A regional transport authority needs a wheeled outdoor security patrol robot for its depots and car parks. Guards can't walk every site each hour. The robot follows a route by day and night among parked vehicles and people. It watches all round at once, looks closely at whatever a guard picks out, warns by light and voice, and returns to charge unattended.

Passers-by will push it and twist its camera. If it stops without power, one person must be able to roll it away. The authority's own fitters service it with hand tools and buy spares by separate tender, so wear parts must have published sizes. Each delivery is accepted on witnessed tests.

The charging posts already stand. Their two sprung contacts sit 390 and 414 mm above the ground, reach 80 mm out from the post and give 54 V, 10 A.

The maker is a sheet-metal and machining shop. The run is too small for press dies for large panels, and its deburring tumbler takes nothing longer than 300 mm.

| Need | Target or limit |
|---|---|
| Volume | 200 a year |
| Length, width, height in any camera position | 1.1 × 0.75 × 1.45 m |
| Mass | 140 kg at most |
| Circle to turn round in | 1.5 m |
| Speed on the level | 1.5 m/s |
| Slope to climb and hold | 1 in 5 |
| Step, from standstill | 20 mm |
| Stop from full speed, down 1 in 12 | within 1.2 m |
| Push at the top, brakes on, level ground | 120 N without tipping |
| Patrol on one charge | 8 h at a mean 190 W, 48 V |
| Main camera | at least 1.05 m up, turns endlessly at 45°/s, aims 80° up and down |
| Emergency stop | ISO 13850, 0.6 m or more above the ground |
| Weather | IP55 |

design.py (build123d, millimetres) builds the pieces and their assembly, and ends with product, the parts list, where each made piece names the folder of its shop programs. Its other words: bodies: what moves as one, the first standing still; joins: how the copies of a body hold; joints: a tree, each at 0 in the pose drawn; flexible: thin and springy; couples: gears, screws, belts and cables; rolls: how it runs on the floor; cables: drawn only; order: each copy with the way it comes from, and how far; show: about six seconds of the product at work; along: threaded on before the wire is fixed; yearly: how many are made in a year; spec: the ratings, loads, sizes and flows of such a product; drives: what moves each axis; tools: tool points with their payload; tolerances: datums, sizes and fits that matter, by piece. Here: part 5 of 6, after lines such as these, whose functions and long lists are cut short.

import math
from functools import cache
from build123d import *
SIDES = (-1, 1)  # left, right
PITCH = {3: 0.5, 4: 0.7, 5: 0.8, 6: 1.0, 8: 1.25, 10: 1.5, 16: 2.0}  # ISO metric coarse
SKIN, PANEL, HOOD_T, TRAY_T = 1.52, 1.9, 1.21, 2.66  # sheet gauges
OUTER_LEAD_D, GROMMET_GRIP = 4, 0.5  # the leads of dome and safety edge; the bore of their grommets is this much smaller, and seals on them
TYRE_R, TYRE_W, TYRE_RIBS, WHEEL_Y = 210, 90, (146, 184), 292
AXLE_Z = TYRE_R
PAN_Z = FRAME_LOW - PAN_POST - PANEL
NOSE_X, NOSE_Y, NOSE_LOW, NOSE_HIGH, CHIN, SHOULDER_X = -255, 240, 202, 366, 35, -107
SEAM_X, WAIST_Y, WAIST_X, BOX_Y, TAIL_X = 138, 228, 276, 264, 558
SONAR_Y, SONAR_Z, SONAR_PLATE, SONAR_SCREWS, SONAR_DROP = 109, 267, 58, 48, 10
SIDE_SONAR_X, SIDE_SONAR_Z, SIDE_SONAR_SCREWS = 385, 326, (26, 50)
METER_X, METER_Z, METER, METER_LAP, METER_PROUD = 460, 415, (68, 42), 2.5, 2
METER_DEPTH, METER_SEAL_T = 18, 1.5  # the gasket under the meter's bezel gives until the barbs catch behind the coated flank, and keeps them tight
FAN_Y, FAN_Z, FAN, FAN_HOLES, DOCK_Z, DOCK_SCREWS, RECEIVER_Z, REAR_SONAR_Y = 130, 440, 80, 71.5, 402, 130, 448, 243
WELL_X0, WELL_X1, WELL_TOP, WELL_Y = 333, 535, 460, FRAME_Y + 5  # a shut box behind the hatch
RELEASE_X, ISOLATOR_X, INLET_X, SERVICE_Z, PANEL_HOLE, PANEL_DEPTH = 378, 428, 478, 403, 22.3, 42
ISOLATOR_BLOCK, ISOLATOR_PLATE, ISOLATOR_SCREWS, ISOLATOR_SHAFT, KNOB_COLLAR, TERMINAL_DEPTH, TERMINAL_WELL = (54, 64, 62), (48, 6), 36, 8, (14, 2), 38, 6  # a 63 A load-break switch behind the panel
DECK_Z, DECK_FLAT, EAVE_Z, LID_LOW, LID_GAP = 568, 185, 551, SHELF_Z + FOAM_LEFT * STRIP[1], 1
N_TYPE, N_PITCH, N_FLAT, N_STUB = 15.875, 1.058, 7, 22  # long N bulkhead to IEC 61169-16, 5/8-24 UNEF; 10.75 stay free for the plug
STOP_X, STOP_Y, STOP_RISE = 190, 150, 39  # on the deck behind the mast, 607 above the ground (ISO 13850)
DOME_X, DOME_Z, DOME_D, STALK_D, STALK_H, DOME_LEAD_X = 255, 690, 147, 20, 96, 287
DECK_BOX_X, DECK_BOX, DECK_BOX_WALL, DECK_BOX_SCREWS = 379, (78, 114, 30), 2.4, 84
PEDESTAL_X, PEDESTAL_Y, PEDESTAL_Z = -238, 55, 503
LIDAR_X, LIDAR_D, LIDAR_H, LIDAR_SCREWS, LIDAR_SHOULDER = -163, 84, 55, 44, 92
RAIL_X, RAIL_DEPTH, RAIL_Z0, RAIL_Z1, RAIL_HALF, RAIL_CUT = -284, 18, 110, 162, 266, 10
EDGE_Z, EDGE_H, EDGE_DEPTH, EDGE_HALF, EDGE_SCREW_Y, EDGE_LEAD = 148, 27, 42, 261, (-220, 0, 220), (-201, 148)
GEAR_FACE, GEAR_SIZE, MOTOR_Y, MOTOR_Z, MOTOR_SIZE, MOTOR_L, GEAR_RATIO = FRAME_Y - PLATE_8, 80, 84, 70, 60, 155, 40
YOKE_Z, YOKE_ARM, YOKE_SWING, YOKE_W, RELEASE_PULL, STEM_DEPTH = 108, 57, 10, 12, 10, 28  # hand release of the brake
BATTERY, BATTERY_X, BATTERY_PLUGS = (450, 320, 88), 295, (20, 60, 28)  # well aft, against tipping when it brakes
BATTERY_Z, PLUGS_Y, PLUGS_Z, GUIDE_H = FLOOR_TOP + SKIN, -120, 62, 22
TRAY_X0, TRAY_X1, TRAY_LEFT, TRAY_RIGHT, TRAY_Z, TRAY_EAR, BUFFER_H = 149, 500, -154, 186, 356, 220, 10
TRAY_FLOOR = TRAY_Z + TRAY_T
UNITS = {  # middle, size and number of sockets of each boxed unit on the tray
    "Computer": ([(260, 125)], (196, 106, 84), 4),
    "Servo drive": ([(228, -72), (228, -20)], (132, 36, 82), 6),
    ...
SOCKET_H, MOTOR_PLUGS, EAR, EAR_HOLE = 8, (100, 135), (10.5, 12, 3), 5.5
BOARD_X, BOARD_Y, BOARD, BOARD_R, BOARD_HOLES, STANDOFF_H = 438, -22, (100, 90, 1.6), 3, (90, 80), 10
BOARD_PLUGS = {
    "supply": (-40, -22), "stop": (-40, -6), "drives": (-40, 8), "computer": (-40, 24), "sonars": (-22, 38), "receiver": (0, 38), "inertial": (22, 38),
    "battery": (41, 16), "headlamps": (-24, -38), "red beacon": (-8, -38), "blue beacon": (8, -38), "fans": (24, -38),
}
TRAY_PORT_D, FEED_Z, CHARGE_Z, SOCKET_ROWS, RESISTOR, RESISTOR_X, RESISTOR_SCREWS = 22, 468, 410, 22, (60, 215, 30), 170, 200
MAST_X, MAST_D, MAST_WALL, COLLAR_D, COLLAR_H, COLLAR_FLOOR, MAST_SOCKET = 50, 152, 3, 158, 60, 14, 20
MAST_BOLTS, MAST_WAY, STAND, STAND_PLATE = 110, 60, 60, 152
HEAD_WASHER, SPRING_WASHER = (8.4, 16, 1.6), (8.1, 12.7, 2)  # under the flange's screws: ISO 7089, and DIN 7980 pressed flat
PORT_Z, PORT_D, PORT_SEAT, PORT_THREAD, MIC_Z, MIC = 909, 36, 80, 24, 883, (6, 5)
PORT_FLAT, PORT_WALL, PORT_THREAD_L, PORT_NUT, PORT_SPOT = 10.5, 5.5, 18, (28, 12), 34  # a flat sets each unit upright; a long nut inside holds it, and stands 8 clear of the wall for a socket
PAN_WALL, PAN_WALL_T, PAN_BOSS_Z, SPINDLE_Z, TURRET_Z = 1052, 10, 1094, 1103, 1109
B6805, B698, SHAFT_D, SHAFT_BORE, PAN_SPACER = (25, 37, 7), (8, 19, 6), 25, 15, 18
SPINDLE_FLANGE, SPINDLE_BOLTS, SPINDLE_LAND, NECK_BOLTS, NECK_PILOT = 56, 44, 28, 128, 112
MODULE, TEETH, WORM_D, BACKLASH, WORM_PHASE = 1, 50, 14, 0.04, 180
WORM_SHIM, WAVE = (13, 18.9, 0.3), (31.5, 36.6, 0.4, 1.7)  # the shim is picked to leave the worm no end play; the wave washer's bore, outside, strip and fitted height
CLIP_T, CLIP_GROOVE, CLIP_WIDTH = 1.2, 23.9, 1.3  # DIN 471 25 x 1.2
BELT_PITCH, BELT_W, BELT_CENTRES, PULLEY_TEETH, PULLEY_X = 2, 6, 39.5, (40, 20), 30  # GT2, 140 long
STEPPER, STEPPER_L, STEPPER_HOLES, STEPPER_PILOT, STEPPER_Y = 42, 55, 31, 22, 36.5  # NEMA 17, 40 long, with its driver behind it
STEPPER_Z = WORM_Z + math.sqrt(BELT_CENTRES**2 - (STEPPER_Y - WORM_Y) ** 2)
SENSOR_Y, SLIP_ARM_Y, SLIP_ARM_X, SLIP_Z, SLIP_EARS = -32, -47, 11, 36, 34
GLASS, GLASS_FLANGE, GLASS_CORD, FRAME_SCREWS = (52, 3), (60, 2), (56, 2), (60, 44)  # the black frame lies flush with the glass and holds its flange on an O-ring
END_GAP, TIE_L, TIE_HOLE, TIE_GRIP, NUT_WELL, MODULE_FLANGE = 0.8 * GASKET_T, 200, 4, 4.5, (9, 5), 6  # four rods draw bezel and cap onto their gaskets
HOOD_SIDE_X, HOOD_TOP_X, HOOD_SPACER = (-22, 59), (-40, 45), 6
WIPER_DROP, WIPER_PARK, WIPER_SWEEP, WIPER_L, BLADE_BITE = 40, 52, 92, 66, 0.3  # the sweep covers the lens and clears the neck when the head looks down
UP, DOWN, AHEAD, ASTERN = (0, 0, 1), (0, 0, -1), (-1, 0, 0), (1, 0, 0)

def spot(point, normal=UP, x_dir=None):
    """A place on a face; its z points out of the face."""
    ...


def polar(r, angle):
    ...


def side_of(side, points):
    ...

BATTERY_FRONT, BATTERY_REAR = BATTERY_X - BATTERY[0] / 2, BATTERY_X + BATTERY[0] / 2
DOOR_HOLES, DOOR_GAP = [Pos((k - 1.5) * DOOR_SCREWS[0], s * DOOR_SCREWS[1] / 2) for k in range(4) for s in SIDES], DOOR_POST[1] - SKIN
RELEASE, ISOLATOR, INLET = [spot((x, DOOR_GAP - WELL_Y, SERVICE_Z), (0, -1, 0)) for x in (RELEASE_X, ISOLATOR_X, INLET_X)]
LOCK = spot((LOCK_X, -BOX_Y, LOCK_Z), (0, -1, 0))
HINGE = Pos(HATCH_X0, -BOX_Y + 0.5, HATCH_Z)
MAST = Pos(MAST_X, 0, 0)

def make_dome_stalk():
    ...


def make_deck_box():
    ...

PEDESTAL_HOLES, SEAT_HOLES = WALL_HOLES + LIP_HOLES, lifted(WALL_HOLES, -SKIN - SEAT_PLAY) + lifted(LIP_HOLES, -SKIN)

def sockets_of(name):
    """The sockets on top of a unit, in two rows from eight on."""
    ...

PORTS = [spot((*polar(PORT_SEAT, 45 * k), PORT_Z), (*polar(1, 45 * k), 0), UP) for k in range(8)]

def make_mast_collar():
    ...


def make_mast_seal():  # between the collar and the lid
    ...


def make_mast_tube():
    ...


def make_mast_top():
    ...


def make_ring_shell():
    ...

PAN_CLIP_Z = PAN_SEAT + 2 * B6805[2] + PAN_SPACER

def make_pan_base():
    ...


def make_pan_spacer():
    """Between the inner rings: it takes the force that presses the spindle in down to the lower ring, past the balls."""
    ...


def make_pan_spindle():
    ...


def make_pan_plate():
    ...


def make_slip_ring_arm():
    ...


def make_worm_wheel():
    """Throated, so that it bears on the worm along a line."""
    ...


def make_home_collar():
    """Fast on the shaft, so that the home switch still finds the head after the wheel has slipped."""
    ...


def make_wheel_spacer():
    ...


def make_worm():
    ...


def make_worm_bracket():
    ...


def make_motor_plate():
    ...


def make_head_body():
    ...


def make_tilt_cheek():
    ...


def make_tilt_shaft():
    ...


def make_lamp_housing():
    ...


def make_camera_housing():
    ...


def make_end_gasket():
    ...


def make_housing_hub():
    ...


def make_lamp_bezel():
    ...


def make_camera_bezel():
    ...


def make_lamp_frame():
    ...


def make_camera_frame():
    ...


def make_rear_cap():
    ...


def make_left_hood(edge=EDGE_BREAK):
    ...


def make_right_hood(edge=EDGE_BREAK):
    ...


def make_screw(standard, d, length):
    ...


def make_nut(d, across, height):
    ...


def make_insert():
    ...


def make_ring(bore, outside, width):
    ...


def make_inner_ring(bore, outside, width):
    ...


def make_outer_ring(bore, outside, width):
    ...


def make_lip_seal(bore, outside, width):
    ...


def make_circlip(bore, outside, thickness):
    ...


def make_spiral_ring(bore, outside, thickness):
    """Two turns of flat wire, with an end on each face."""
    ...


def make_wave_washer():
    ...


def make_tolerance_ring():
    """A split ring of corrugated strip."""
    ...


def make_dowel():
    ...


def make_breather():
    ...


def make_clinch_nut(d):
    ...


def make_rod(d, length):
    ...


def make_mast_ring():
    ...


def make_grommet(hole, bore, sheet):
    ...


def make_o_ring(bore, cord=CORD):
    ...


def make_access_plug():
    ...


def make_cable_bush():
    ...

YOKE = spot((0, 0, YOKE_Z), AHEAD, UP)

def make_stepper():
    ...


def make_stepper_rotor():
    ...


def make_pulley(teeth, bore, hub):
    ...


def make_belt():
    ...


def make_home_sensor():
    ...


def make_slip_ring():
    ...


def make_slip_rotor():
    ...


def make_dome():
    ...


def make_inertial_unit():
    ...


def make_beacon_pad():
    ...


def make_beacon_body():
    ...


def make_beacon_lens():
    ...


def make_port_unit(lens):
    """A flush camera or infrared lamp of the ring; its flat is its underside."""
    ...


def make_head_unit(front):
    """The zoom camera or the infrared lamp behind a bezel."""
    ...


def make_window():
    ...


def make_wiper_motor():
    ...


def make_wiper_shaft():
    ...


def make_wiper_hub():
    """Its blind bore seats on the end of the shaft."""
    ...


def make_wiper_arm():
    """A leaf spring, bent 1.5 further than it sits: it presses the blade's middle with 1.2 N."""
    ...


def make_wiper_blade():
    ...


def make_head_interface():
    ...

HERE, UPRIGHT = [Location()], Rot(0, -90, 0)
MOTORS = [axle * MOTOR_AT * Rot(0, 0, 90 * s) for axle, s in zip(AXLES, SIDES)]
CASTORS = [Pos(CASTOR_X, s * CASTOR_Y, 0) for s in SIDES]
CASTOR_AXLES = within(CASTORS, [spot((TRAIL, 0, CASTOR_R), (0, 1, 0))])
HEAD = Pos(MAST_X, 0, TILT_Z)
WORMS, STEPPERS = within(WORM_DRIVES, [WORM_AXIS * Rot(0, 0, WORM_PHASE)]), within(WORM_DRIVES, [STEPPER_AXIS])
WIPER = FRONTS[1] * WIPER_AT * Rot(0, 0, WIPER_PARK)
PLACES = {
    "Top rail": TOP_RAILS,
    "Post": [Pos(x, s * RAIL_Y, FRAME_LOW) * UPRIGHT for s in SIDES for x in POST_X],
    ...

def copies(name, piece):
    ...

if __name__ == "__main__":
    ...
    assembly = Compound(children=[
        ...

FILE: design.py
        *copies("Antenna nut", make_nut(N_TYPE, 19, 3)),  # Antenna nut
        *copies("Dome stalk", make_dome_stalk()),  # Dome stalk
        *copies("Stalk screw with thread lock", make_screw("ISO4762", 8, 20)),  # Stalk screw with thread lock
        *copies("Satellite dome", make_dome()),  # Satellite dome
        *copies("Dome band", make_ring(DOME_D - 2, DOME_D + 1, 5)),  # Dome band
        *copies("Grommet", make_grommet(10, OUTER_LEAD_D - GROMMET_GRIP, PANEL)),  # Grommet
        *copies("Deck box", make_deck_box()),  # Deck box
        *copies("Box insert", make_insert()),  # Box insert
        *copies("Inertial unit", make_inertial_unit()),  # Inertial unit
        *copies("Box screw", make_screw("ISO7380", 4, 8)),  # Box screw
        *copies("Beacon pad", make_beacon_pad()),  # Beacon pad
        *copies("Beacon body", make_beacon_body()),  # Beacon body
        *copies("Red lens", make_beacon_lens()),  # Red lens
        *copies("Blue lens", make_beacon_lens()),  # Blue lens
        *copies("Beacon screw with thread lock", make_screw("ISO7380", 4, 16)),  # Beacon screw with thread lock
        *copies("Mast collar", make_mast_collar()),  # Mast collar
        *copies("Mast seal", make_mast_seal()),  # Mast seal
        *copies("Mast tube", make_mast_tube()),  # Mast tube
        *copies("Mast top", make_mast_top()),  # Mast top
        *copies("Mast band", make_mast_ring()),  # Mast band
        *copies("Mast screw with thread lock", make_screw("ISO4762", 8, 25)),  # Mast screw with thread lock
        *copies("Ring shell", make_ring_shell()),  # Ring shell
        *copies("Ring screw", make_screw("ISO4762", 5, 16)),  # Ring screw
        *copies("Ring camera", make_port_unit(16)),  # Ring camera
        *copies("Ring lens", make_rod(16, 1.5)),  # Ring lens
        *copies("Ring lamp", make_port_unit(0)),  # Ring lamp
        *copies("Port nut", make_nut(PORT_THREAD, *PORT_NUT)),  # Port nut
        *copies("Microphone", make_rod(*MIC)),  # Microphone
        *copies("Head washer", make_ring(*HEAD_WASHER)),  # Head washer
        *copies("Head spring washer", make_ring(*SPRING_WASHER)),  # Head spring washer
        *copies("Head screw", make_screw("ISO4762", 8, 25)),  # Head screw
        *copies("Pan base", make_pan_base()),  # Pan base
        *copies("Base O-ring", make_o_ring(145)),  # Base O-ring
        *copies("Access plug", make_access_plug()),  # Access plug
        *copies("Pan spacer", make_pan_spacer()),  # Pan spacer
        *copies("Pan spindle", make_pan_spindle()),  # Pan spindle
        *copies("Pan plate", make_pan_plate()),  # Pan plate
        *copies("Neck O-ring", make_o_ring(109)),  # Neck O-ring
        *copies("Head bearing inner ring", make_inner_ring(*B6805)),  # Head bearing inner ring
        *copies("Head bearing outer ring", make_outer_ring(*B6805)),  # Head bearing outer ring
        *copies("Pan circlip", make_spiral_ring(32.5, 39, 1.5)),  # Pan circlip
        *copies("Pan seal", make_lip_seal(SPINDLE_LAND, B6805[1], 4)),  # Pan seal
        *copies("Spindle screw", make_screw("ISO4762", 5, 12)),  # Spindle screw
        *copies("Neck screw", make_screw("ISO10642", 5, 16)),  # Neck screw
        *copies("Slip ring arm", make_slip_ring_arm()),  # Slip ring arm
        *copies("Arm clinch nut", make_clinch_nut(3)),  # Arm clinch nut
        *copies("Slip ring", make_slip_ring()),  # Slip ring
        *copies("Slip ring rotor", make_slip_rotor()),  # Slip ring rotor
        *copies("Rotor sleeve", make_ring(9.7, SHAFT_BORE + 0.4, 9)),  # Rotor sleeve
        *copies("Slip ring screw", make_screw("ISO7380", 3, 8)),  # Slip ring screw
        *copies("Slip arm screw with thread lock", make_screw("ISO7380", 3, 8)),  # Slip arm screw with thread lock
        *copies("Worm wheel", make_worm_wheel()),  # Worm wheel
        *copies("Wheel spacer", make_wheel_spacer()),  # Wheel spacer
        *copies("Tolerance ring", make_tolerance_ring()),  # Tolerance ring
        *copies("Home collar", make_home_collar()),  # Home collar
        *copies("Collar screw with thread lock", make_screw("ISO4026", 4, 5)),  # Collar screw with thread lock
        *copies("Shaft circlip", make_circlip(CLIP_GROOVE, 30, CLIP_T)),  # Shaft circlip
        *copies("Home magnet", make_rod(3, 2)),  # Home magnet
        *copies("Home sensor", make_home_sensor()),  # Home sensor
        *copies("Sensor screw", make_screw("ISO4762", 3, 12)),  # Sensor screw
        *copies("Worm bracket", make_worm_bracket()),  # Worm bracket
        *copies("Bracket dowel", make_dowel()),  # Bracket dowel
        *copies("Worm", make_worm()),  # Worm
        *copies("Worm shim", make_ring(*WORM_SHIM)),  # Worm shim
        *copies("Worm bearing inner ring", make_inner_ring(*B698)),  # Worm bearing inner ring
        *copies("Worm bearing outer ring", make_outer_ring(*B698)),  # Worm bearing outer ring
        *copies("Motor plate", make_motor_plate()),  # Motor plate
        *copies("Plate screw", make_screw("ISO4762", 3, 8)),  # Plate screw
        *copies("Stepper screw with thread lock", make_screw("ISO4762", 3, 6)),  # Stepper screw with thread lock
        *copies("Stepper", make_stepper()),  # Stepper
        *copies("Stepper rotor", make_stepper_rotor()),  # Stepper rotor
        *copies("Worm pulley", make_pulley(PULLEY_TEETH[0], B698[0], 18)),  # Worm pulley
        *copies("Motor pulley", make_pulley(PULLEY_TEETH[1], 5, 16)),  # Motor pulley
        *copies("Pulley screw with thread lock", make_screw("ISO4026", 4, 5)),  # Pulley screw with thread lock
        *copies("Belt", make_belt()),  # Belt
        *copies("Pan bracket screw with thread lock", make_screw("ISO4762", 4, 20)),  # Pan bracket screw with thread lock
        *copies("Head body", make_head_body()),  # Head body
        *copies("Tilt cheek", make_tilt_cheek()),  # Tilt cheek
        *copies("Cheek O-ring", make_o_ring(130)),  # Cheek O-ring
        *copies("Tilt shaft", make_tilt_shaft()),  # Tilt shaft
        *copies("Cable bush", make_cable_bush()),  # Cable bush
        *copies("Tilt seal", make_lip_seal(SHAFT_D, 35, 4)),  # Tilt seal
        *copies("Wave washer", make_wave_washer()),  # Wave washer
        *copies("Cheek screw", make_screw("ISO4762", 4, 12)),  # Cheek screw
        *copies("Tilt bracket screw with thread lock", make_screw("ISO4762", 4, 20)),  # Tilt bracket screw with thread lock
        *copies("Stop screw with thread lock", make_screw("ISO4762", 4, 8)),  # Stop screw with thread lock
        *copies("Stop nut", make_nut(4, 7, 3.2)),  # Stop nut
        *copies("Head interface", make_head_interface()),  # Head interface
        *copies("Lamp housing", make_lamp_housing()),  # Lamp housing
        *copies("Camera housing", make_camera_housing()),  # Camera housing
        *copies("End gasket", make_end_gasket()),  # End gasket
        *copies("Housing hub", make_housing_hub()),  # Housing hub
        *copies("Hub screw with thread lock", make_screw("ISO7380", 4, 12)),  # Hub screw with thread lock
        *copies("Hub set screw with thread lock", make_screw("ISO4026", 6, 12)),  # Hub set screw with thread lock
        *copies("Lamp bezel", make_lamp_bezel()),  # Lamp bezel
        *copies("Camera bezel", make_camera_bezel()),  # Camera bezel
        *copies("Infrared lamp", make_head_unit("cups")),  # Infrared lamp
        *copies("Zoom camera", make_head_unit("lens")),  # Zoom camera
        *copies("Module screw with thread lock", make_screw("ISO4762", 3, 10)),  # Module screw with thread lock
        *copies("Tie rod with thread lock", make_screw("ROD", 3, TIE_L)),  # Tie rod with thread lock
        *copies("Window O-ring", make_o_ring(*GLASS_CORD)),  # Window O-ring
        *copies("Lamp window", make_window()),  # Lamp window
        *copies("Camera window", make_window()),  # Camera window
        *copies("Lamp frame", make_lamp_frame()),  # Lamp frame
        *copies("Camera frame", make_camera_frame()),  # Camera frame
        *copies("Frame screw with thread lock", make_screw("ISO10642", 3, 8)),  # Frame screw with thread lock
        *copies("Wiper motor", make_wiper_motor()),  # Wiper motor
        *copies("Wiper shaft", make_wiper_shaft()),  # Wiper shaft
        *copies("Wiper hub", make_wiper_hub()),  # Wiper hub
        *copies("Wiper arm", make_wiper_arm()),  # Wiper arm
        *copies("Wiper blade", make_wiper_blade()),  # Wiper blade
        *copies("Rear cap", make_rear_cap()),  # Rear cap
        *copies("Breather", make_breather()),  # Breather
        *copies("Tie nut", make_nut(3, 5.5, 2.4)),  # Tie nut
        *copies("Left hood", make_left_hood()),  # Left hood
        *copies("Right hood", make_right_hood()),  # Right hood
        *copies("Hood spacer", make_ring(3.2, 6, HOOD_SPACER)),  # Hood spacer
        *copies("Hood screw with thread lock", make_screw("ISO4762", 3, 6)),  # Hood screw with thread lock
        *copies("Roof screw with thread lock", make_screw("ISO7380", 3, 12)),  # Roof screw with thread lock
    ])


# ---- Product ----

STEEL, SHEET, STAINLESS = "mild steel S235", "steel DC01", "stainless steel 303"
ALLOY, ALLOY_SHEET, CASTING = "aluminium 6061-T6", "aluminium 5052-H32", "aluminium A356"
WHITE, GREY, GOLD = "white paint", "#2e3136 paint", "brass"
GEARBOX = "right-angle planetary gearbox 80 mm, 40:1, hollow output 20 with keyway, keyed input 14"
SERVO = "servo motor 60 mm, 48 V 400 W, 3000 rpm, 1.27 N m, with spring brake 0.9 N m, hand release and encoder"
WHEEL = "wheel 3.00-10, tubeless tyre on a cast rim, four holes on 90"
AXLE_BEARING = "deep groove ball bearing 6205-2RS, 25 x 52 x 15, clearance C3"
PANE = "stepped window of toughened glass, 52 x 3 on a flange 60 x 2"
SONAR_UNIT = "twin ultrasonic safety sensor 34 x 58, range 2 m, fed and read by its monitor"
RELEASE_UNIT = "spring-return pull control with two Bowden cables and a switch, sealed, for a 22 mm hole"
CASTOR = "swivel castor 2.50-4 with pneumatic tyre, yellow zinc, top plate 115 x 100, 100 kg"
STEPPER_UNIT = "NEMA 17 stepper motor 42 x 40, 0.42 N m, 24 V, with encoder and CAN driver"
SLIP_UNIT = "capsule slip ring 22 mm, 12 ways of 2 A, Ethernet"
WIPER_UNIT, BLADE_UNIT = "wiper gear motor 14 mm, 12 V 1 W, 0.1 N m, with encoder and shaft seal", "sprung wiper arm with hub and steel-backed rubber blade, 66 long, for a 3 mm knurled shaft"
EDGE_UNIT, HINGE_UNIT = "safety edge 27 x 42, 522 long, 8.2 kohm, on its carrier", "weld-on butt hinge 60 x 36"
LOCK_UNIT, LAMP_UNIT = "cam lock 16 x 12, quarter turn", "round LED headlamp 58, 12 V 6 W"
METER_UNIT = "battery meter 48 V, push-in, 68 x 42, front IP65 with its sponge gasket"
STOP_UNIT = "emergency stop switch with a latching red mushroom, two NC contacts, for a 22 mm hole"
DOCK_UNIT, ISOLATOR_UNIT = "charging contact block, two poles, 58 V 15 A", "two-pole rotary battery isolator switch 60 V 63 A, block 54 x 64 x 62 behind the panel, sealed front plate 48 x 48, IP65"
ANTENNA_UNIT, DOME_UNIT = "glass fibre rod antenna 20 x 160 on a long N-type bulkhead", "satellite survey antenna 147, 5/8-11 thread"
BEACON_UNIT, RING_UNIT = "flat LED warning lamp 172 x 96, 12 V 6 W", "flush camera 2 MP, 110 degrees, M24 x 1.5 with a flat, 12 V 2 W"


def threads(places, d, depth, pitch=None, male=False):
    return [{"male": male, "d": d, "pitch": pitch or PITCH[d], "from": list(p.position), "to": list((p * Pos(0, 0, -depth)).position)} for p in places]


PANEL_THREAD, PORT_THREADS = threads(HERE, 22, 15, 1.5, male=True), threads(HERE, PORT_THREAD, PORT_THREAD_L, 1.5, male=True)


def made(folder, material, finish, **more):
    return {"folder": folder, "material": material, "finish": finish, **more}


def unit(name, material, finish, grams, threaded=None):
    return {"bought": name, "material": material, "finish": finish, "grams": grams, **({"threads": threaded} if threaded else {})}


def screw(size):
    return {"bought": size, "finish": "stainless steel"}


def clip(name, grams):
    return unit(name, "spring steel", "blackened spring steel", grams) | {"flexible": True}


def seal(size, grams):
    return unit(f"rotary shaft seal {size}, nbr", "rubber NBR", "black rubber", grams)


def every(*names):
    return [f"{name}-{k + 1}" for name in names for k in range(len(PLACES[name]))]


def some(name, *numbers):
    return [f"{name}-{k}" for k in numbers]

def half(k, *names):
    """The left or pan copies (k = 0), or the right or tilt ones (k = 1)."""
    return [copy for name in names for copy in every(name)[k * len(PLACES[name]) // 2:(k + 1) * len(PLACES[name]) // 2]]


def joined(how, firsts, seconds):
    """Shares the first copies evenly among the second."""
    return [[a, seconds[k * len(seconds) // len(firsts)], how] for k, a in enumerate(firsts)]


def axis_of(place):
    return list(Plane(place).z_dir)


def put(names, way=None, travel=30, **more):
    return {"put": names, **({"from": list(way), "travel": travel} if way else {}), **more}


def fit(names, travel=30, way=1):
    """Steps that bring copies in along their own z axes, those of one direction together."""
    ways = {}
    for name in names:
        piece, _, number = name.rpartition("-")
        ways.setdefault(tuple(round(way * v, 6) for v in axis_of(PLACES[piece][int(number) - 1])), []).append(name)
    return [put(group, direction, travel) for direction, group in ways.items()]


def one_by_one(names, way, travel=40):
    return [put([name], way, travel) for name in names]


def group(name, steps, way=None, travel=30, **more):
    return [{"group": name, "steps": steps}, put([f"@{name}"], way, travel, **more)]


def hinge(name, on, place, moves=None, **more):
    return {"name": name, "type": "hinge", "on": on, "moves": moves or name, "at": list(place.position), "axis": axis_of(place), **more}


LEFT, RIGHT = (0, -1, 0), (0, 1, 0)
HANDS, HEAD_AXES = list(enumerate(("left", "right"))), list(enumerate(("pan", "tilt")))

FRAME_STEPS = [
    put(["Cross tube-1"]), *one_by_one(every("Horn"), AHEAD), *fit(every("Crush sleeve"), 35), put(["Post-1"], LEFT), put(["Post-4"], RIGHT), *one_by_one(every("Drive plate"), ASTERN),
    *one_by_one(some("Post", 2, 5), ASTERN), put(["Cross tube-2"], UP), *one_by_one(every("Sill") + some("Post", 3, 6), ASTERN), put(["Cross tube-3"], UP),
    *one_by_one(every("Rear rail"), ASTERN), put(["Castor plate-1"], DOWN), *one_by_one(every("Battery tray", "Rear post", "Top rail") + some("Cross tube", 4, 5) + every("Mast post", "Mast plate"), UP),
    *group("undertray", [put(["Undertray-1"]), put(every("Pan standoff"), UP, 10)], DOWN, 140), put(["Ramp-1"], DOWN, 100),
    *fit(every("Rivet nut"), 16), *fit(["Battery pad-1"], 20), put(["Grommet-2"], DOWN),
]
SHELL_NUTS = {"Lidar seat-1": every("Shell clinch nut")[:len(SEAT_HOLES)], "Nose-1": every("Shell clinch nut")[len(SEAT_HOLES):]}  # nuts and standoffs are pressed in before the shell is welded
SHELL_POSTS = {holder: some("Lid standoff", 2 * k + 1, 2 * k + 2) for k, holder in enumerate(("Seam bracket-1", "Lid bracket-1", "Seam bracket-2", "Lid bracket-2"))} | {"Nose-1": every("Gutter standoff")}
TAIL_POSTS, WELL_POSTS = every("Door standoff")[:len(DOOR_HOLES)], every("Door standoff")[len(DOOR_HOLES):]
SHELL_STEPS = [
    put(["Nose-1"]), *fit(SHELL_NUTS["Nose-1"], 8), *fit(SHELL_POSTS["Nose-1"], 30, -1), put(["Cheek-1"], LEFT), put(["Cheek-2"], RIGHT), *one_by_one(every("Left flank", "Right flank"), DOWN), put(["Chin baffle-1"], ASTERN),
    *group("tail", [put(["Tail-1"]), put(TAIL_POSTS, AHEAD), put(every("Fan cowl"), ASTERN)], DOWN, 40),
    *[step for holder in every("Seam bracket", "Lid bracket") for step in group(holder.lower().replace("-", " "), [put([holder]), *fit(SHELL_POSTS[holder], 12, -1)], UP, 40)],
    *group("lidar seat", [put(["Lidar seat-1"]), *fit(SHELL_NUTS["Lidar seat-1"], 8)], UP, 40),
    *one_by_one(every("Coaming"), UP), put(["Hatch stop-1"], RIGHT), put(every("Fixed leaf", "Moving leaf"), RIGHT), put(["Hatch-1"], LEFT),
    put(every("Lock barrel", "Lock plug"), LEFT), *fit(["Thin nut-1"], 16), put(["Lock cam-1"], RIGHT), *fit(["Cam screw with thread lock-1"]),
    *group("service well", [put(["Service well-1"]), put(WELL_POSTS, LEFT, 50)], RIGHT, 50), *fit(every("Chin filter")),
    *[step for k in (0, 1) for step in fit(half(k, "Headlamp", "Headlamp lens"), 40)], *fit(every("Lamp nut"), 35),
    put(every("Nose sonar"), path=[[60, 0, 0], [0, 0, -150]]), *[put([name], path=[[0, -20 * s, 0], [0, 0, -200]]) for name, s in zip(every("Side sonar"), SIDES)],
    put(every("Rear sonar"), path=[[-20, 0, 0], [0, 0, -200]]), *fit(every("Sonar plate")), *fit(every("Sonar screw")), *fit(every("Battery meter", "Meter gasket")),
    put(["Lidar-1"], UP), *fit(every("Lidar screw with thread lock"), 12), *fit(["Pedestal seal-1"]), put(["Pedestal-1"], AHEAD, 140), *fit(every("Pedestal screw with thread lock")),
    *group("lidar cap", [put(["Lidar cap-1"]), *fit(every("Cap clinch nut"), 8), put(["Lidar bezel-1"], UP), *fit(every("Bezel screw"))], UP, 70), *fit(every("Cap screw with thread lock")),
    *fit(every("Fan"), 20, -1), *fit(every("Fan screw")), *fit(["Dock receiver-1"], 50), *fit(["Panel nut-2"], 50),
    put(every("Dock block", "Dock contact"), ASTERN), *fit(every("Dock screw with thread lock")),
]
TRAY_STEPS = [
    put(["Electronics tray-1"]), *fit(every("Tray clinch nut"), 8), put(every("Standoff"), DOWN), put(every("Tray grommet"), LEFT), put(["Chassis board-1"], UP), *fit(every("Board screw")),
    put(every(*UNITS), UP, 170), *fit(every("Unit screw with thread lock"), 120),
]
LID_STEPS = [
    put(["Rear lid-1"]), put(["Grommet-1"], UP), put(["Lid doubler-1"], DOWN, 80), *[put(half(k, "Antenna foot", "Antenna rod"), UP) for k in (0, 1)], *fit(every("Antenna nut")),
    *fit(every("Emergency stop body", "Emergency stop button"), 50), *fit(["Panel nut-1"], 50),
    put(["Dome stalk-1"], UP), *fit(["Stalk screw with thread lock-1"]), put(every("Satellite dome", "Dome band"), UP), put(["Inertial unit-1"], UP),
    *group("deck box", [put(["Deck box-1"]), put(every("Box insert"), DOWN, 12)], UP), *fit(every("Box screw")),
    *[put(half(k, "Beacon pad", "Beacon body") + [lens], UP) for k, lens in enumerate(every("Red lens", "Blue lens"))], *fit(every("Beacon screw with thread lock")),
]


def wheel_drive_steps(k, hand):
    out = (LEFT, RIGHT)[k]
    inward = [-v for v in out]
    rings = lambda n: some("Axle bearing inner ring", n) + some("Axle bearing outer ring", n)
    cartridge = [
        put(half(k, "Bearing housing")), put(rings(2 * k + 1), out, 70), put(half(k, "Axle spacer"), out, 60), put(rings(2 * k + 2), out), put(half(k, "Housing circlip"), out), put(half(k, "Axle seal"), out),
        put(half(k, "Axle"), inward, 120), put(half(k, "Axle key")[:1], UP, 65), put(half(k, "Axle key")[1:], path=[[0, 0, 4], [40 * v for v in out]]),
    ]
    motor = [put(half(k, "Gearbox", "Gearbox output", "Gearbox input")), put(half(k, "Drive motor", "Drive rotor", "Brake release yoke"), UP, 40), *fit(half(k, "Motor screw"), 20)]
    hub = [put(half(k, "Wheel hub")), *fit(half(k, "Wheel stud with thread lock"), 70)]
    return [
        *group(f"{hand} cartridge", cartridge, out, 60), *group(f"{hand} gear motor", motor, path=[[46 * v for v in inward], [0, 0, -300]]), *fit(half(k, "Housing screw"), 35),
        *group(f"{hand} hub", hub, out, 60), *fit(half(k, "Hub washer")), *fit(half(k, "Hub nut")),
    ]


def port_steps(k):
    names = ("Ring camera", "Ring lens") if k % 2 else ("Ring lamp",)
    return fit([f"{name}-{k // 2 + 1}" for name in names], 40) + fit(some("Port nut", k + 1))


def worm_steps(k):
    rings = lambda n: some("Worm bearing inner ring", n) + some("Worm bearing outer ring", n)
    return [
        put(half(k, "Worm bracket")), put(half(k, "Worm shim"), ASTERN, 55), *group(f"worm {k + 1}", [put(half(k, "Worm")), put(rings(2 * k + 1), AHEAD, 10), put(rings(2 * k + 2), ASTERN)], ASTERN, 55),
        put(half(k, "Motor plate"), ASTERN), *fit(half(k, "Plate screw")), put(half(k, "Stepper", "Stepper rotor"), AHEAD), *fit(half(k, "Stepper screw with thread lock")),
        put(half(k, "Worm pulley", "Motor pulley"), ASTERN), *fit(some("Pulley screw with thread lock", k + 1, k + 3), 10),
        put(half(k, "Belt"), in_place="wound"),  # it is endless: laid over the pulleys, then tightened by the motor
    ]


def head_rings(n):
    return some("Head bearing inner ring", n) + some("Head bearing outer ring", n)


def wheel_steps(k, way):
    """Home collar and worm wheel go onto the shaft."""
    collar = group(f"home collar {k + 1}", [put(half(k, "Home collar")), *fit(half(k, "Home magnet"), 6)], way, 70) + fit(half(k, "Collar screw with thread lock"), 10)
    wheel = one_by_one(half(k, "Tolerance ring", "Worm wheel"), way, 70)
    return wheel + collar if k else collar + wheel


def housing_steps(k, hand):
    out = (LEFT, RIGHT)[k]
    housing, bezel, pane, frame = [f"{('Lamp', 'Camera')[k]} {part}" for part in ("housing", "bezel", "window", "frame")]
    module, hood_name, ends = ("Infrared lamp", "Zoom camera")[k], f"{hand.title()} hood", half(k, "End gasket")
    tube = [put(every(housing)), put(half(k, "Housing hub"), ASTERN, 130), *fit(half(k, "Hub screw with thread lock") + some("Stop screw with thread lock", 5 + k)), *fit(half(k, "Stop nut"), 8)]
    front = [
        put(every(bezel)), put(every(module), ASTERN), *fit(half(k, "Module screw with thread lock"), 90), *[put(every("Wiper motor", "Wiper shaft"), ASTERN)] * k,
        *one_by_one(half(k, "Window O-ring") + every(pane, frame), AHEAD), *fit(half(k, "Frame screw with thread lock")),
        *[put(every("Wiper hub", "Wiper arm", "Wiper blade"), AHEAD)] * k, put(half(k, "Tie rod with thread lock"), ASTERN), put(ends[:1], ASTERN, TIE_L),
    ]
    return [
        *group(f"{hand} housing", tube, out), *fit(half(k, "Hub set screw with thread lock"), 15), *group(f"{hand} front", front, AHEAD, TIE_L + 5), *one_by_one(ends[1:] + half(k, "Rear cap"), ASTERN), *fit(half(k, "Tie nut", "Breather")),
        put(half(k, "Hood spacer"), UP), put(every(hood_name), UP, 100), *fit(half(k, "Hood screw with thread lock", "Roof screw with thread lock")),
    ]


def cheek_steps(k):
    return [put(half(k, "Tilt cheek")), *[put(["Wave washer-1"], RIGHT)] * k, put(half(k, "Tilt seal"), (RIGHT, LEFT)[k]), *fit(half(k, "Cheek O-ring")), *fit(some("Stop screw with thread lock", 2 * k + 1, 2 * k + 2))]


TILT_STEPS = [
    put(["Tilt shaft-1"]), *fit(["Cable bush-1"], 10), put(["Shaft circlip-2"], RIGHT, 70), *wheel_steps(1, RIGHT), put(["Shaft circlip-3"], LEFT, 50), put(["Wheel spacer-1"], LEFT, 50),
    put(head_rings(3), RIGHT, 50), put(head_rings(4), LEFT, 50),
    *group("drive cheek", [*cheek_steps(0), put(["Home sensor-2"], LEFT), *fit(["Sensor screw-2"])], RIGHT, 50),
    *group("tilt drive", worm_steps(1), UP, 80), *fit(["Bracket dowel-2"], way=-1), *fit(some("Tilt bracket screw with thread lock", 1, 2)),
]
IDLE_STEPS = [*cheek_steps(1), put(["Head interface-1"], RIGHT), *fit(["Bracket dowel-3"], way=-1), *fit(some("Tilt bracket screw with thread lock", 3, 4))]
SLIP_STEPS = [put(["Slip ring arm-1"]), *fit(every("Arm clinch nut"), 8), put(every("Slip ring", "Slip ring rotor"), DOWN), *fit(every("Slip ring screw")), put(["Rotor sleeve-1"], UP)]
HEAD_STEPS = [
    put(["Pan base-1"]), put(head_rings(1), UP, 50), put(["Pan spacer-1"], UP, 40), put(head_rings(2), UP), put(["Pan circlip-1"], UP), put(["Pan seal-1"], UP),
    put(["Pan spindle-1"], UP, 80),  # pressed against a tube anvil 29 x 25.5, which reaches the lower inner ring through the base's open underside
    put(["Home sensor-1"], DOWN, 70), *fit(["Sensor screw-1"], 70), *wheel_steps(0, DOWN), put(["Shaft circlip-1"], DOWN, 50),
    *group("pan drive", worm_steps(0), path=[[0, -3, 0], [0, 0, -70]]), *fit(["Bracket dowel-1"], way=-1), *fit(every("Pan bracket screw with thread lock"), 70),
    put(["Pan plate-1"], UP, 60), *fit(every("Spindle screw")), put(["Neck O-ring-1"], UP, 40), put(["Head body-1"], UP, 50), *fit(every("Neck screw"), 120), put(every("Access plug"), DOWN, 80),
    *group("slip ring", SLIP_STEPS, DOWN, 70), *fit(every("Slip arm screw with thread lock"), 70), put(["Base O-ring-1"], DOWN),
    *group("tilt unit", TILT_STEPS, RIGHT, 190), *group("idle cheek", IDLE_STEPS, LEFT, 70), *fit(every("Cheek screw")),
    *[step for k, hand in HANDS for step in housing_steps(k, hand)],
]
SERVICE_STEPS = [
    put(["Service panel-1"]), put(["Panel seal-1"], LEFT), put(every("Brake release control", "Brake release handle"), LEFT, 50), put(["Charging socket-1"], LEFT, 50), *fit(some("Panel nut", 3, 4), 50),
    put(["Isolator-1"], RIGHT), put(every("Isolator plate", "Isolator knob"), LEFT), *fit(every("Isolator screw with thread lock")),
]
PAN_STEPS = [put(["Belly pan-1"]), put(every("Pan gasket", "Loudspeaker", "Brake resistor"), UP), *fit(every("Speaker screw with thread lock", "Resistor screw with thread lock"))]
MAST_STEPS = [
    put(["Mast collar-1"]), put(["Mast tube-1"], UP), put(["Mast top-1"], UP),
    put(["Mast band-1"], in_place="tied"),  # it is stretched over the mast's top
    put(["Ring shell-1"], UP), *fit(every("Ring screw", "Microphone")), *[step for k in range(len(PORTS)) for step in port_steps(k)],
    *group("head", HEAD_STEPS, UP, 40), *[put([name], path=[[0, 0, 27], [60 * SIDES[k // 2], 0, 0]]) for piece in ("Head washer", "Head spring washer", "Head screw") for k, name in enumerate(every(piece))],
]
ORDER = [
    *FRAME_STEPS,
    *[step for k, hand in HANDS for step in wheel_drive_steps(k, hand)],
    *[put(half(k, "Castor head", "Castor fork", "Castor rim", "Castor tyre"), DOWN) for k in (0, 1)], *fit(every("Castor bolt with thread lock")), *[put([nut], path=[[0, 0, -10], [0, 90 * SIDES[k % 2], 0]]) for k, nut in enumerate(every("Castor nut"))],
    *group("bumper", [put(["Bumper rail-1"]), put(every("Bumper arm"), ASTERN), put(every("Edge carrier", "Safety edge"), AHEAD), *fit(every("Edge screw with thread lock"))], AHEAD, 110), *fit(every("Arm bolt with thread lock"), 50), *fit(every("Arm nut"), 15),
    *group("shell", SHELL_STEPS, UP, 420), *fit(every("Shell screw with thread lock", "Rubber buffer")), put(["Body sealant-1"], in_place="poured"),
    *group("belly pan", PAN_STEPS, DOWN, 60), *fit(every("Pan screw with thread lock")),
    *[put(half(k, "Rim", "Tyre"), out, 90) for k, out in enumerate((LEFT, RIGHT))], *fit(every("Wheel nut", "Wheel cap")),
    *group("service panel", SERVICE_STEPS, path=[[0, 60, 0], [-20, 0, 0], [0, 0, 200]]), put(every("Door screw with thread lock")[len(DOOR_HOLES):], path=[[0, 60, 0], [-20, 0, 0], [0, 0, 200]]),
    *group("electronics", TRAY_STEPS, UP, 180), *fit(every("Tray screw with thread lock")),
    put(["Lid seal-1"], UP, 90), put(["Front lid-1"], UP, 90), put(["Mast seal-1"], UP), *group("mast", MAST_STEPS, UP),
    *[put(half(k, "Mast screw with thread lock"), path=[[0, 0, -28], [0, 45 * s, 0], [180, 0, 0], [0, 0, 80]]) for k, s in enumerate(SIDES)],
    put(["Gutter-1"], path=[[30, 0, 0], [0, 0, 60]]), *fit(every("Gutter screw with thread lock")),
    *group("rear lid", LID_STEPS, path=[[0, 0, 55], [300, 0, 0]]), *fit(every("Lid screw with thread lock")),
    put(["Battery-1"], ASTERN, 500), *group("battery clamp", [put(["Battery clamp-1"]), *fit(["Battery pad-2"])], ASTERN, 70), *fit(every("Clamp screw with thread lock"), 15),
    *group("battery door", [put(["Battery door-1"]), put(["Door seal-1"], AHEAD)], ASTERN), *fit(every("Door screw with thread lock")[:len(DOOR_HOLES)]),
]

WELDS = [
    *joined("weld", every("Post"), every("Top rail")), *joined("weld", every("Rear post"), every("Top rail")), *joined("weld", every("Rear post"), every("Rear rail")), *joined("weld", every("Rear rail"), ["Castor plate-1"]),
    *joined("weld", every("Rear rail"), some("Post", 3, 6)), *joined("weld", some("Post", 2, 3, 5, 6), every("Sill")), *joined("weld", some("Post", 1, 2, 4, 5), every("Drive plate")),
    *joined("weld", some("Post", 1, 4, 2, 5, 3, 6), some("Cross tube", 1, 2, 3)), *joined("weld", every("Top rail") * 2, some("Cross tube", 4, 5)), *joined("weld", every("Horn"), ["Cross tube-1"]), *joined("weld", every("Crush sleeve"), every("Horn")),
    *joined("weld", every("Mast post"), some("Cross tube", 4, 5)), *joined("weld", every("Mast post"), ["Mast plate-1"]), *joined("weld", ["Cross tube-2", "Castor plate-1"], ["Battery tray-1"]),
    *joined("weld", every("Sill", "Horn", "Drive plate") + some("Cross tube", 1, 3) + some("Post", 1, 4), ["Undertray-1"]), *joined("weld", ["Cross tube-3", "Castor plate-1"], ["Ramp-1"]),
    *joined("weld", every("Cheek", "Left flank", "Right flank", "Tail", "Seam bracket", "Lid bracket", "Lidar seat", "Coaming", "Chin baffle"), ["Nose-1"]), *joined("weld", every("Left flank", "Right flank", "Fan cowl"), ["Tail-1"]),
    ["Coaming-1", "Coaming-2", "weld"], *joined("weld", every("Cheek"), every("Left flank", "Right flank")),
    *joined("weld", every("Hatch stop", "Fixed leaf", "Service well"), ["Left flank-1"]), ["Moving leaf-1", "Hatch-1", "weld"], *joined("weld", every("Bumper arm"), ["Bumper rail-1"]),
    *joined("weld", every("Mast collar", "Mast top"), ["Mast tube-1"]),
]
FITS = [
    *joined("crimp", every("Rivet nut"), every("Top rail")), *joined("press", every("Pan standoff"), ["Undertray-1"]),
    *[[nut, holder, "press"] for holder, nuts in [*SHELL_NUTS.items(), *SHELL_POSTS.items()] for nut in nuts],
    *joined("press", every("Cap clinch nut"), ["Lidar cap-1"]), *joined("press", every("Arm clinch nut"), ["Slip ring arm-1"]), *joined("press", every("Box insert"), ["Deck box-1"]), *joined("press", TAIL_POSTS, ["Tail-1"]), *joined("press", WELL_POSTS, ["Service well-1"]),
    *joined("press", every("Axle bearing inner ring"), every("Axle")), *joined("press", every("Axle seal"), every("Bearing housing")),
    *joined("press", every("Standoff", "Tray clinch nut"), ["Electronics tray-1"]), *joined("snap", every("Wheel cap"), every("Rim")), ["Battery meter-1", "Right flank-1", "snap"],
    ["Mast band-1", "Mast tube-1", "press"],  # it holds by its stretch
    *joined("press", every("Tolerance ring"), every("Worm wheel")), *joined("press", every("Tolerance ring"), ["Pan spindle-1", "Tilt shaft-1"]), *joined("press", every("Access plug"), ["Pan base-1"]),
    *joined("press", every("Bracket dowel"), every("Pan base", "Tilt cheek")), *joined("press", every("Head bearing inner ring"), ["Pan spindle-1", "Tilt shaft-1"]),
    ["Pan seal-1", "Pan base-1", "press"], *joined("press", every("Tilt seal"), every("Tilt cheek")), *joined("press", ["Slip ring rotor-1", "Pan spindle-1"], ["Rotor sleeve-1"]), ["Cable bush-1", "Tilt shaft-1", "press"],
    *joined("press", every("Worm bearing outer ring"), every("Worm bracket")), *joined("press", every("Worm bearing inner ring"), every("Worm")), *joined("glue", every("Home magnet"), every("Home collar")),
    ["Wiper hub-1", "Wiper shaft-1", "press"], ["Microphone-1", "Ring shell-1", "glue"], ["Mast seal-1", "Front lid-1", "glue"], ["Lid seal-1", "Nose-1", "glue"], ["Door seal-1", "Battery door-1", "glue"], ["Panel seal-1", "Service panel-1", "glue"],
    *joined("glue", ["Undertray-1", "Castor plate-1", "Tail-1"] + every("Cheek"), ["Body sealant-1"]), ["Pan gasket-1", "Belly pan-1", "glue"], *joined("glue", every("Chin filter"), ["Chin baffle-1"]),
    *joined("glue", every("Battery pad"), every("Battery tray", "Battery clamp")), ["Pedestal seal-1", "Nose-1", "glue"],
    *joined("glue", every("Antenna rod"), every("Antenna foot")),
    *joined("press", every("Dock contact"), ["Dock block-1"]),  # moulded in by their maker
]
WHEEL_PIECES = ("Axle", "Axle spacer", "Wheel hub", "Axle bearing inner ring", "Axle key", "Hub washer", "Hub nut", "Wheel stud with thread lock", "Wheel nut", "Gearbox output", "Rim", "Tyre", "Wheel cap")
SHAFT_PIECES = ("Head bearing inner ring", "Worm wheel", "Tolerance ring", "Home collar", "Collar screw with thread lock", "Home magnet")
BODIES = {
    "frame": ["Nose-1"],
    **{f"{hand} wheel": half(k, *WHEEL_PIECES) for k, hand in HANDS},
    **{f"{hand} rotor": half(k, "Drive rotor", "Gearbox input") for k, hand in HANDS},
    **{f"{hand} castor": half(k, "Castor fork") for k, hand in HANDS},
    **{f"{hand} castor wheel": half(k, "Castor rim", "Castor tyre") for k, hand in HANDS},
    "pan": every("Pan spindle", "Pan spacer", "Pan plate", "Spindle screw", "Neck screw", "Neck O-ring", "Slip ring rotor", "Rotor sleeve", "Head body", "Tilt cheek", "Cheek O-ring", "Tilt seal", "Cheek screw", "Tilt bracket screw with thread lock", "Head interface", "Wave washer")
    + half(0, *SHAFT_PIECES) + ["Shaft circlip-1"] + some("Bracket dowel", 2, 3) + some("Stop screw with thread lock", 1, 2, 3, 4)
    + half(1, "Head bearing outer ring", "Home sensor", "Sensor screw", "Worm bracket", "Worm shim", "Worm bearing outer ring", "Motor plate", "Plate screw", "Stepper", "Stepper screw with thread lock", "Belt"),
    "tilt": every("Tilt shaft", "Cable bush", "Lamp housing", "Camera housing", "Housing hub", "Hub screw with thread lock", "Hub set screw with thread lock", "Lamp bezel", "Camera bezel", "Infrared lamp", "Zoom camera", "Module screw with thread lock", "Tie rod with thread lock", "Tie nut")
    + every("Lamp frame", "Camera frame", "Frame screw with thread lock", "Window O-ring", "Breather", "Lamp window", "Camera window", "Wiper motor", "Rear cap", "End gasket", "Left hood", "Right hood", "Hood spacer", "Hood screw with thread lock", "Roof screw with thread lock")
    + half(1, *SHAFT_PIECES) + every("Wheel spacer", "Stop nut") + some("Shaft circlip", 2, 3) + some("Stop screw with thread lock", 5, 6),
    **{f"{name} worm": half(k, "Worm", "Worm bearing inner ring", "Worm pulley") + some("Pulley screw with thread lock", k + 1) for k, name in HEAD_AXES},
    **{f"{name} rotor": half(k, "Stepper rotor", "Motor pulley") + some("Pulley screw with thread lock", k + 3) for k, name in HEAD_AXES},
    "wiper": every("Wiper shaft", "Wiper hub", "Wiper arm", "Wiper blade"),
    "hatch": every("Hatch", "Moving leaf", "Lock barrel") + ["Thin nut-1"],
    "isolator": every("Isolator knob"),
    "release": every("Brake release handle"),
    **{f"{hand} yoke": half(k, "Brake release yoke") for k, hand in HANDS},
    "lock": every("Lock plug", "Lock cam", "Cam screw with thread lock"),
}
JOINTS = [
    *[hinge(f"{hand} wheel", "frame", spot((0, SIDES[k] * WHEEL_Y, AXLE_Z), LEFT)) for k, hand in HANDS],
    *[hinge(f"{hand} rotor", "frame", MOTORS[k]) for k, hand in HANDS],
    *[hinge(f"{hand} castor", "frame", CASTORS[k] * Pos(0, 0, 233)) for k, hand in HANDS],
    *[hinge(f"{hand} castor wheel", f"{hand} castor", CASTOR_AXLES[k]) for k, hand in HANDS],
    hinge("pan", "frame", Pos(MAST_X, 0, PAN_CLIP_Z)),
    hinge("tilt", "pan", HEAD * spot((0, 0, 0), RIGHT), range=[-90, 90]),
    *[hinge(f"{name} {part}", ("frame", "pan")[k], places[k]) for k, name in HEAD_AXES for part, places in (("worm", WORMS), ("rotor", STEPPERS))],
    hinge("wiper", "tilt", WIPER, range=[-WIPER_SWEEP, 0]),
    hinge("hatch", "frame", HINGE * Rot(180, 0, 0), range=[0, 100], after={"lock": -90}, holds_by=["Lock cam-1", "Left flank-1"]),
    hinge("lock", "hatch", LOCK, range=[-90, 0], holds_by=["Lock plug-1", "Lock barrel-1"]),
    hinge("isolator", "frame", ISOLATOR, range=[0, 90], holds_by=["Isolator knob-1", "Isolator-1"]),
    hinge("release", "frame", RELEASE, range=[0, RELEASE_PULL], holds_by=["Brake release handle-1", "Brake release control-1"]) | {"type": "slide"},
    *[hinge(f"{hand} yoke", "frame", MOTORS[k] * YOKE, range=[0, YOKE_SWING]) for k, hand in HANDS],
]
COUPLES = [
    *[{"follows": f"{hand} rotor", "drive": f"{hand} wheel", "ratio": SIDES[k] * GEAR_RATIO, "between": half(k, "Gearbox input", "Gearbox output"), "unit": True} for k, hand in HANDS],
    *[{"follows": f"{name} worm", "drive": name, "ratio": -TEETH, "between": half(k, "Worm", "Worm wheel")} for k, name in HEAD_AXES],
    *[{"follows": f"{name} rotor", "drive": f"{name} worm", "between": half(k, "Motor pulley", "Worm pulley"), "belt": f"Belt-{k + 1}"} for k, name in HEAD_AXES],
    *[{"follows": f"{hand} yoke", "drive": "release", "ratio": YOKE_SWING / RELEASE_PULL, "cable": True} for _, hand in HANDS],
]



def lead(d, points, body="frame", finish="black rubber", first=None):
    """A cable along straight runs, its corners bent at a little over three diameters. first: the body that carries its first run."""
    points, through = [Vector(p) for p in points], []
    ways = [(b - a).normalized() for a, b in zip(points, points[1:])]
    through.append((points[0], ways[0]))
    for corner, before, after in zip(points[1:], ways, ways[1:]):
        leg = 3.2 * d * math.tan(math.radians(before.get_angle(after)) / 2)
        through += [(corner - before * leg, before), (corner + after * leg, after)] if leg > 0.5 else []
    through.append((points[-1], ways[-1]))
    return {"d": d, "finish": finish, "through": [[first if first and k < 2 else body, list(p), list(way)] for k, (p, way) in enumerate(through)]}


def hop(start, end, z, *by):
    """From one upright end to another, crossing at height z."""
    start, end = Vector(start), Vector(end)
    return [start, *[(x, y, z) for x, y in ((start.X, start.Y), *by, (end.X, end.Y))], end]


def socket(name, k, copy=0):
    return tuple(Vector(*UNITS[name][0][copy], TRAY_FLOOR + SOCKET_H) + sockets_of(name)[k])


def plug(name):
    return BOARD_X + BOARD_PLUGS[name][0], BOARD_Y + BOARD_PLUGS[name][1], TRAY_Z + STANDOFF_H + BOARD[2]


def placed(frame, points):
    return [(frame * Pos(*p)).position for p in points]


def motor_lead(k, z):
    front, y, level = UNITS["Servo drive"][0][k][0] - UNITS["Servo drive"][1][0] / 2 - SOCKET_H, UNITS["Servo drive"][0][k][1], AXLE_Z + MOTOR_Z + z
    return [(front, y, level), (front - 24, y, level), (MOTOR_SIZE / 2 + 36, SIDES[k] * MOTOR_Y, level), (MOTOR_SIZE / 2 + 12, SIDES[k] * MOTOR_Y, level)]


def camera_lead(k, y, z):
    angle, back = 45 + 90 * k, PORT_SEAT - 34
    start = placed(MAST, [(*polar(r, angle), PORT_Z) for r in (back, 22)])
    return [start[0], *hop(start[1], socket("Video recorder", k + 1), z, (MAST_GATE, y))]


def lid_lead(start, end, z, x, out, back):
    """A service loop under the rear lid, out to x and back: the lid can be lifted off and laid by before it is unplugged."""
    return hop(start, end, z, (x, out), (x, back))


def pack(y, x=0):
    """A plug on top of the battery's socket block."""
    return BATTERY_REAR + 6 + x, PLUGS_Y + y, BATTERY_Z + PLUGS_Z + BATTERY_PLUGS[2] / 2


def release_cable(k):
    """From the pull control, along a lane between the units, to a motor's yoke."""
    y, z, top = SIDES[k] * MOTOR_Y, SERVICE_Z + 3 * SIDES[k], AXLE_Z + MOTOR_Z + YOKE_Z + YOKE_ARM
    way = [(RELEASE_X, PANEL_BACK, z), (RELEASE_X, LANE_Y, z), (140 + 12 * k, LANE_Y, z), (90 + 22 * k, LANE_Y, top), (70 + 30 * k, y, top), (MOTOR_SIZE / 2, y, top)]
    cable, stem = lead(5, way), [RELEASE_X, RELEASE.position.Y + STEM_DEPTH, z]
    return cable | {"through": [["release", stem, list(RIGHT)], *cable["through"], [f"{HANDS[k][1]} yoke", [YOKE_W / 2, y, top], list(AHEAD)]]}


def relay(name):
    return socket("Safety relay", RELAY_LEADS.index(name))


def branch(name):
    return socket("Branch fuse block", BRANCH_LEADS.index(name))


def monitor(name):
    return socket("Sonar monitor", MONITOR_LEADS.index(name))


def terminal(way):
    """The isolator's lower or upper terminals."""
    return ISOLATOR_X, TERMINAL_Y, SERVICE_Z + way * (ISOLATOR_BLOCK[1] / 2 - TERMINAL_WELL)


def tail_lead(k, z, *by):
    """From the sonar monitor, over the board and down the tail, to a rear sonar."""
    way = [(526, 40, z), (551, 40, 386), (551, REAR_SONAR_Y, 386), (551, REAR_SONAR_Y, SIDE_SONAR_Z + 29)]
    return [*hop(monitor(HANDS[k][1]), (*by, 0), z)[:-1], *side_of(SIDES[k], way)]


def pan_lead(start, u, y, z):
    return [*hop(start, (MAST_X + u, -20, 936), z, (MAST_GATE, y)), (MAST_X + u, -STEPPER_Y, 958), (MAST_X + u, -STEPPER_Y, STEPPER_FOOT)]


RELAY_LEADS = (
    "right drive", "lidar", "release", "pan", "edge", "supply", "board", "stop button",
    "left drive", "slope sensor", "tilt", "coil", "mirror contact", "head supply", "sonar monitor", "brake supply",
)
BRANCH_LEADS = ("sonar monitor", "computer", "feed", "head drives", "head interface", "brakes", "safety relay", "network")
MONITOR_LEADS = ("nose", "relay", "left", "board", "right", "supply")
TERMINAL_Y = ISOLATOR.position.Y + SKIN + TERMINAL_DEPTH
DUCT_Y, LANE_Y, MAST_GATE, SLIP_FOOT, STEPPER_FOOT = 9, -99, MAST_X + STAND + 25, PAN_WALL - SLIP_Z - 36, PAN_WALL - STEPPER_Z - STEPPER / 2
PANEL_BACK, LAMP_BACK, SONAR_BACK, FAN_X, BEHIND_TRAY = PANEL_DEPTH + DOOR_GAP - WELL_Y, NOSE_X + 30, SKIN + 20, TAIL_X - 14, TRAY_X1 + 8
RED, ORANGE, BLUE, PALE, YELLOW = "red rubber", "orange rubber", "blue rubber", "grey rubber", "yellow rubber"
CABLES = [
    # 48 V
    lead(9, [(x, y, BATTERY_Z + PLUGS_Z) for x, y in ((530, PLUGS_Y - BATTERY_PLUGS[1] / 2), (530, TERMINAL_Y), (ISOLATOR_X, TERMINAL_Y))] + [terminal(-1)], finish=RED),
    lead(9, [terminal(1), (ISOLATOR_X, TERMINAL_Y, FEED_Z), *hop((ISOLATOR_X, -118, 0), socket("Fuse block", 2), FEED_Z)[1:]], finish=RED),
    lead(9, hop(socket("Fuse block", 1), socket("Contactor", 1), 501), finish=RED),
    lead(9, hop(socket("Contactor", 3), socket("Precharge module", 1), 458, (383, -53)), finish=RED),
    lead(9, hop(socket("Precharge module", 0), socket("Servo drive", 5, 1), 511), finish=RED),
    lead(9, hop(socket("Servo drive", 4, 1), socket("Servo drive", 2), 478), finish=RED),
    lead(6, hop(socket("Fuse block", 0), socket("Converter", 2), 491), finish=RED),
    lead(4, [*hop(socket("Fuse block", 3), (METER_X, 228, 0), 422, (446, -98), (BEHIND_TRAY, -43), (BEHIND_TRAY, 228))[:-1], (METER_X, BOX_Y - METER_DEPTH, METER_Z + 10)]),
    lead(6, [*hop(socket("Servo drive", 0), (54, -40, PAN_Z + 16), 469, (158, -36))[:3], (150, -40, 364), (54, -40, 364), (54, -40, PAN_Z + 16), (RESISTOR_X - RESISTOR[0] / 2, -40, PAN_Z + 16)], finish=RED),
    # Charge: each inlet through its own diode to the battery's charge port
    lead(6, [(INLET_X + 2, PANEL_BACK, CHARGE_Z), (*socket("Charge diode", 1)[:2], CHARGE_Z), socket("Charge diode", 1)], finish=RED),
    lead(6, [(TAIL_X, 0, DOCK_Z), (524, 0, DOCK_Z), (*socket("Charge diode", 1, 1)[:2], 412), socket("Charge diode", 1, 1)], finish=RED),
    lead(6, hop(socket("Charge diode", 0), pack(-18), 411), finish=RED),
    lead(6, hop(socket("Charge diode", 0, 1), pack(0), 411), finish=RED),
    # Motor phases with brake, and encoders; Bowden cables of the brake release
    *[lead(d, motor_lead(k, z), finish=finish) for k in (0, 1) for d, z, finish in zip((8, 6), MOTOR_PLUGS, (ORANGE, "green rubber"))],
    *[release_cable(k) for k in (0, 1)],
    # 24 V and 12 V
    lead(6, hop(socket("Converter", 1), branch("feed"), 491)),
    lead(5, hop(branch("computer"), socket("Computer", 2), 467)),
    lead(4, hop(branch("network"), socket("Network switch", 0), 457)),
    lead(4, hop(branch("sonar monitor"), monitor("supply"), 440)),
    lead(4, hop(branch("safety relay"), relay("supply"), 486)),
    lead(4, hop(branch("brakes"), relay("brake supply"), 510)),
    lead(5, hop(branch("head drives"), relay("head supply"), 483)),
    lead(5, hop(socket("Converter", 0), plug("supply"), 498, (313, -129), (382, -66))),
    # Stop circuit
    lead(5, lid_lead(relay("stop button"), (STOP_X, STOP_Y, DECK_Z - PANEL_DEPTH), 489, 476, -62, 125), finish=YELLOW),
    lead(5, hop(relay("left drive"), socket("Servo drive", 5), 483), finish=YELLOW),
    lead(5, hop(relay("right drive"), socket("Servo drive", 3, 1), 503), finish=YELLOW),
    lead(4, hop(relay("coil"), socket("Contactor", 0), 480), finish=YELLOW),
    lead(3, hop(relay("mirror contact"), socket("Contactor", 2), 477), finish=YELLOW),
    lead(3, hop(relay("board"), plug("stop"), 477), finish=YELLOW),
    lead(3, [(RELEASE_X + 7, PANEL_BACK, SERVICE_Z), *hop((RELEASE_X + 7, -138, SERVICE_Z), relay("release"), 477)], finish=YELLOW),
    lead(4, hop(relay("slope sensor"), socket("Slope sensor", 0), 480), finish=YELLOW),
    lead(4, hop(relay("sonar monitor"), monitor("relay"), 512), finish=YELLOW),
    lead(OUTER_LEAD_D, [*hop(relay("edge"), (340, DUCT_Y, 406), 481), (-100, DUCT_Y, 406), (EDGE_LEAD[0] + 40, EDGE_LEAD[1], 406), (*EDGE_LEAD, 370), (*EDGE_LEAD, EDGE_Z - 4), (RAIL_X, EDGE_LEAD[1], EDGE_Z - 4)], finish=YELLOW),
    lead(5, [*hop(relay("lidar"), (311, DUCT_Y, 422), 483), (LIDAR_X, 4, 422), (LIDAR_X, 4, PEDESTAL_Z)], finish=YELLOW),
    lead(4, [*hop(monitor("nose"), (218, DUCT_Y + 9, 372), 440), (-170, DUCT_Y + 9, 372), (-170, -SONAR_Y, 372), (-170, -SONAR_Y, SONAR_Z + 18), (NOSE_X + SONAR_BACK, -SONAR_Y, SONAR_Z + 18)], finish=YELLOW),
    lead(4, [(NOSE_X + SONAR_BACK, -SONAR_Y, SONAR_Z + 6), *[(-218, s * SONAR_Y, SONAR_Z + 6) for s in SIDES], (NOSE_X + SONAR_BACK, SONAR_Y, SONAR_Z + 6)], finish=YELLOW),
    lead(4, tail_lead(0, 444, 305, -3), finish=YELLOW),
    lead(4, tail_lead(1, 440, 312, 20), finish=YELLOW),
    *[lead(4, side_of(s, [(x, y, SIDE_SONAR_Z) for x, y in ((TAIL_X - SONAR_BACK, REAR_SONAR_Y), (480, REAR_SONAR_Y), (430, 228), (SIDE_SONAR_X, 228), (SIDE_SONAR_X, BOX_Y - SONAR_BACK))]), finish=YELLOW) for s in SIDES],
    # CAN and RS-485
    lead(4, hop(plug("computer"), socket("Computer", 3), 464), finish=PALE),
    lead(4, hop(plug("drives"), socket("Servo drive", 4), 462, (309, -48)), finish=PALE),
    lead(4, hop(socket("Servo drive", 1), socket("Servo drive", 1, 1), 462), finish=PALE),
    lead(4, hop(pack(18), plug("battery"), 382), finish=PALE),
    lead(4, lid_lead(plug("inertial"), (DECK_BOX_X, 0, DECK_Z), 550, 204, 7, -26), finish=PALE),
    lead(4, hop(plug("sonars"), monitor("board"), 492), finish=PALE),
    lead(4, hop(plug("receiver"), (TAIL_X - PANEL_DEPTH, 0, 0), RECEIVER_Z, (495, 0))[:-1], finish=PALE),
    # Ethernet; the switch feeds router, recorder and lidar through it
    lead(5, hop(socket("Network switch", 1), socket("Computer", 1), 467, (382, 147)), finish=BLUE),
    lead(5, hop(socket("Network switch", 4), socket("Router", 3), 459), finish=BLUE),
    lead(5, hop(socket("Network switch", 5), socket("Video recorder", 0), 473), finish=BLUE),
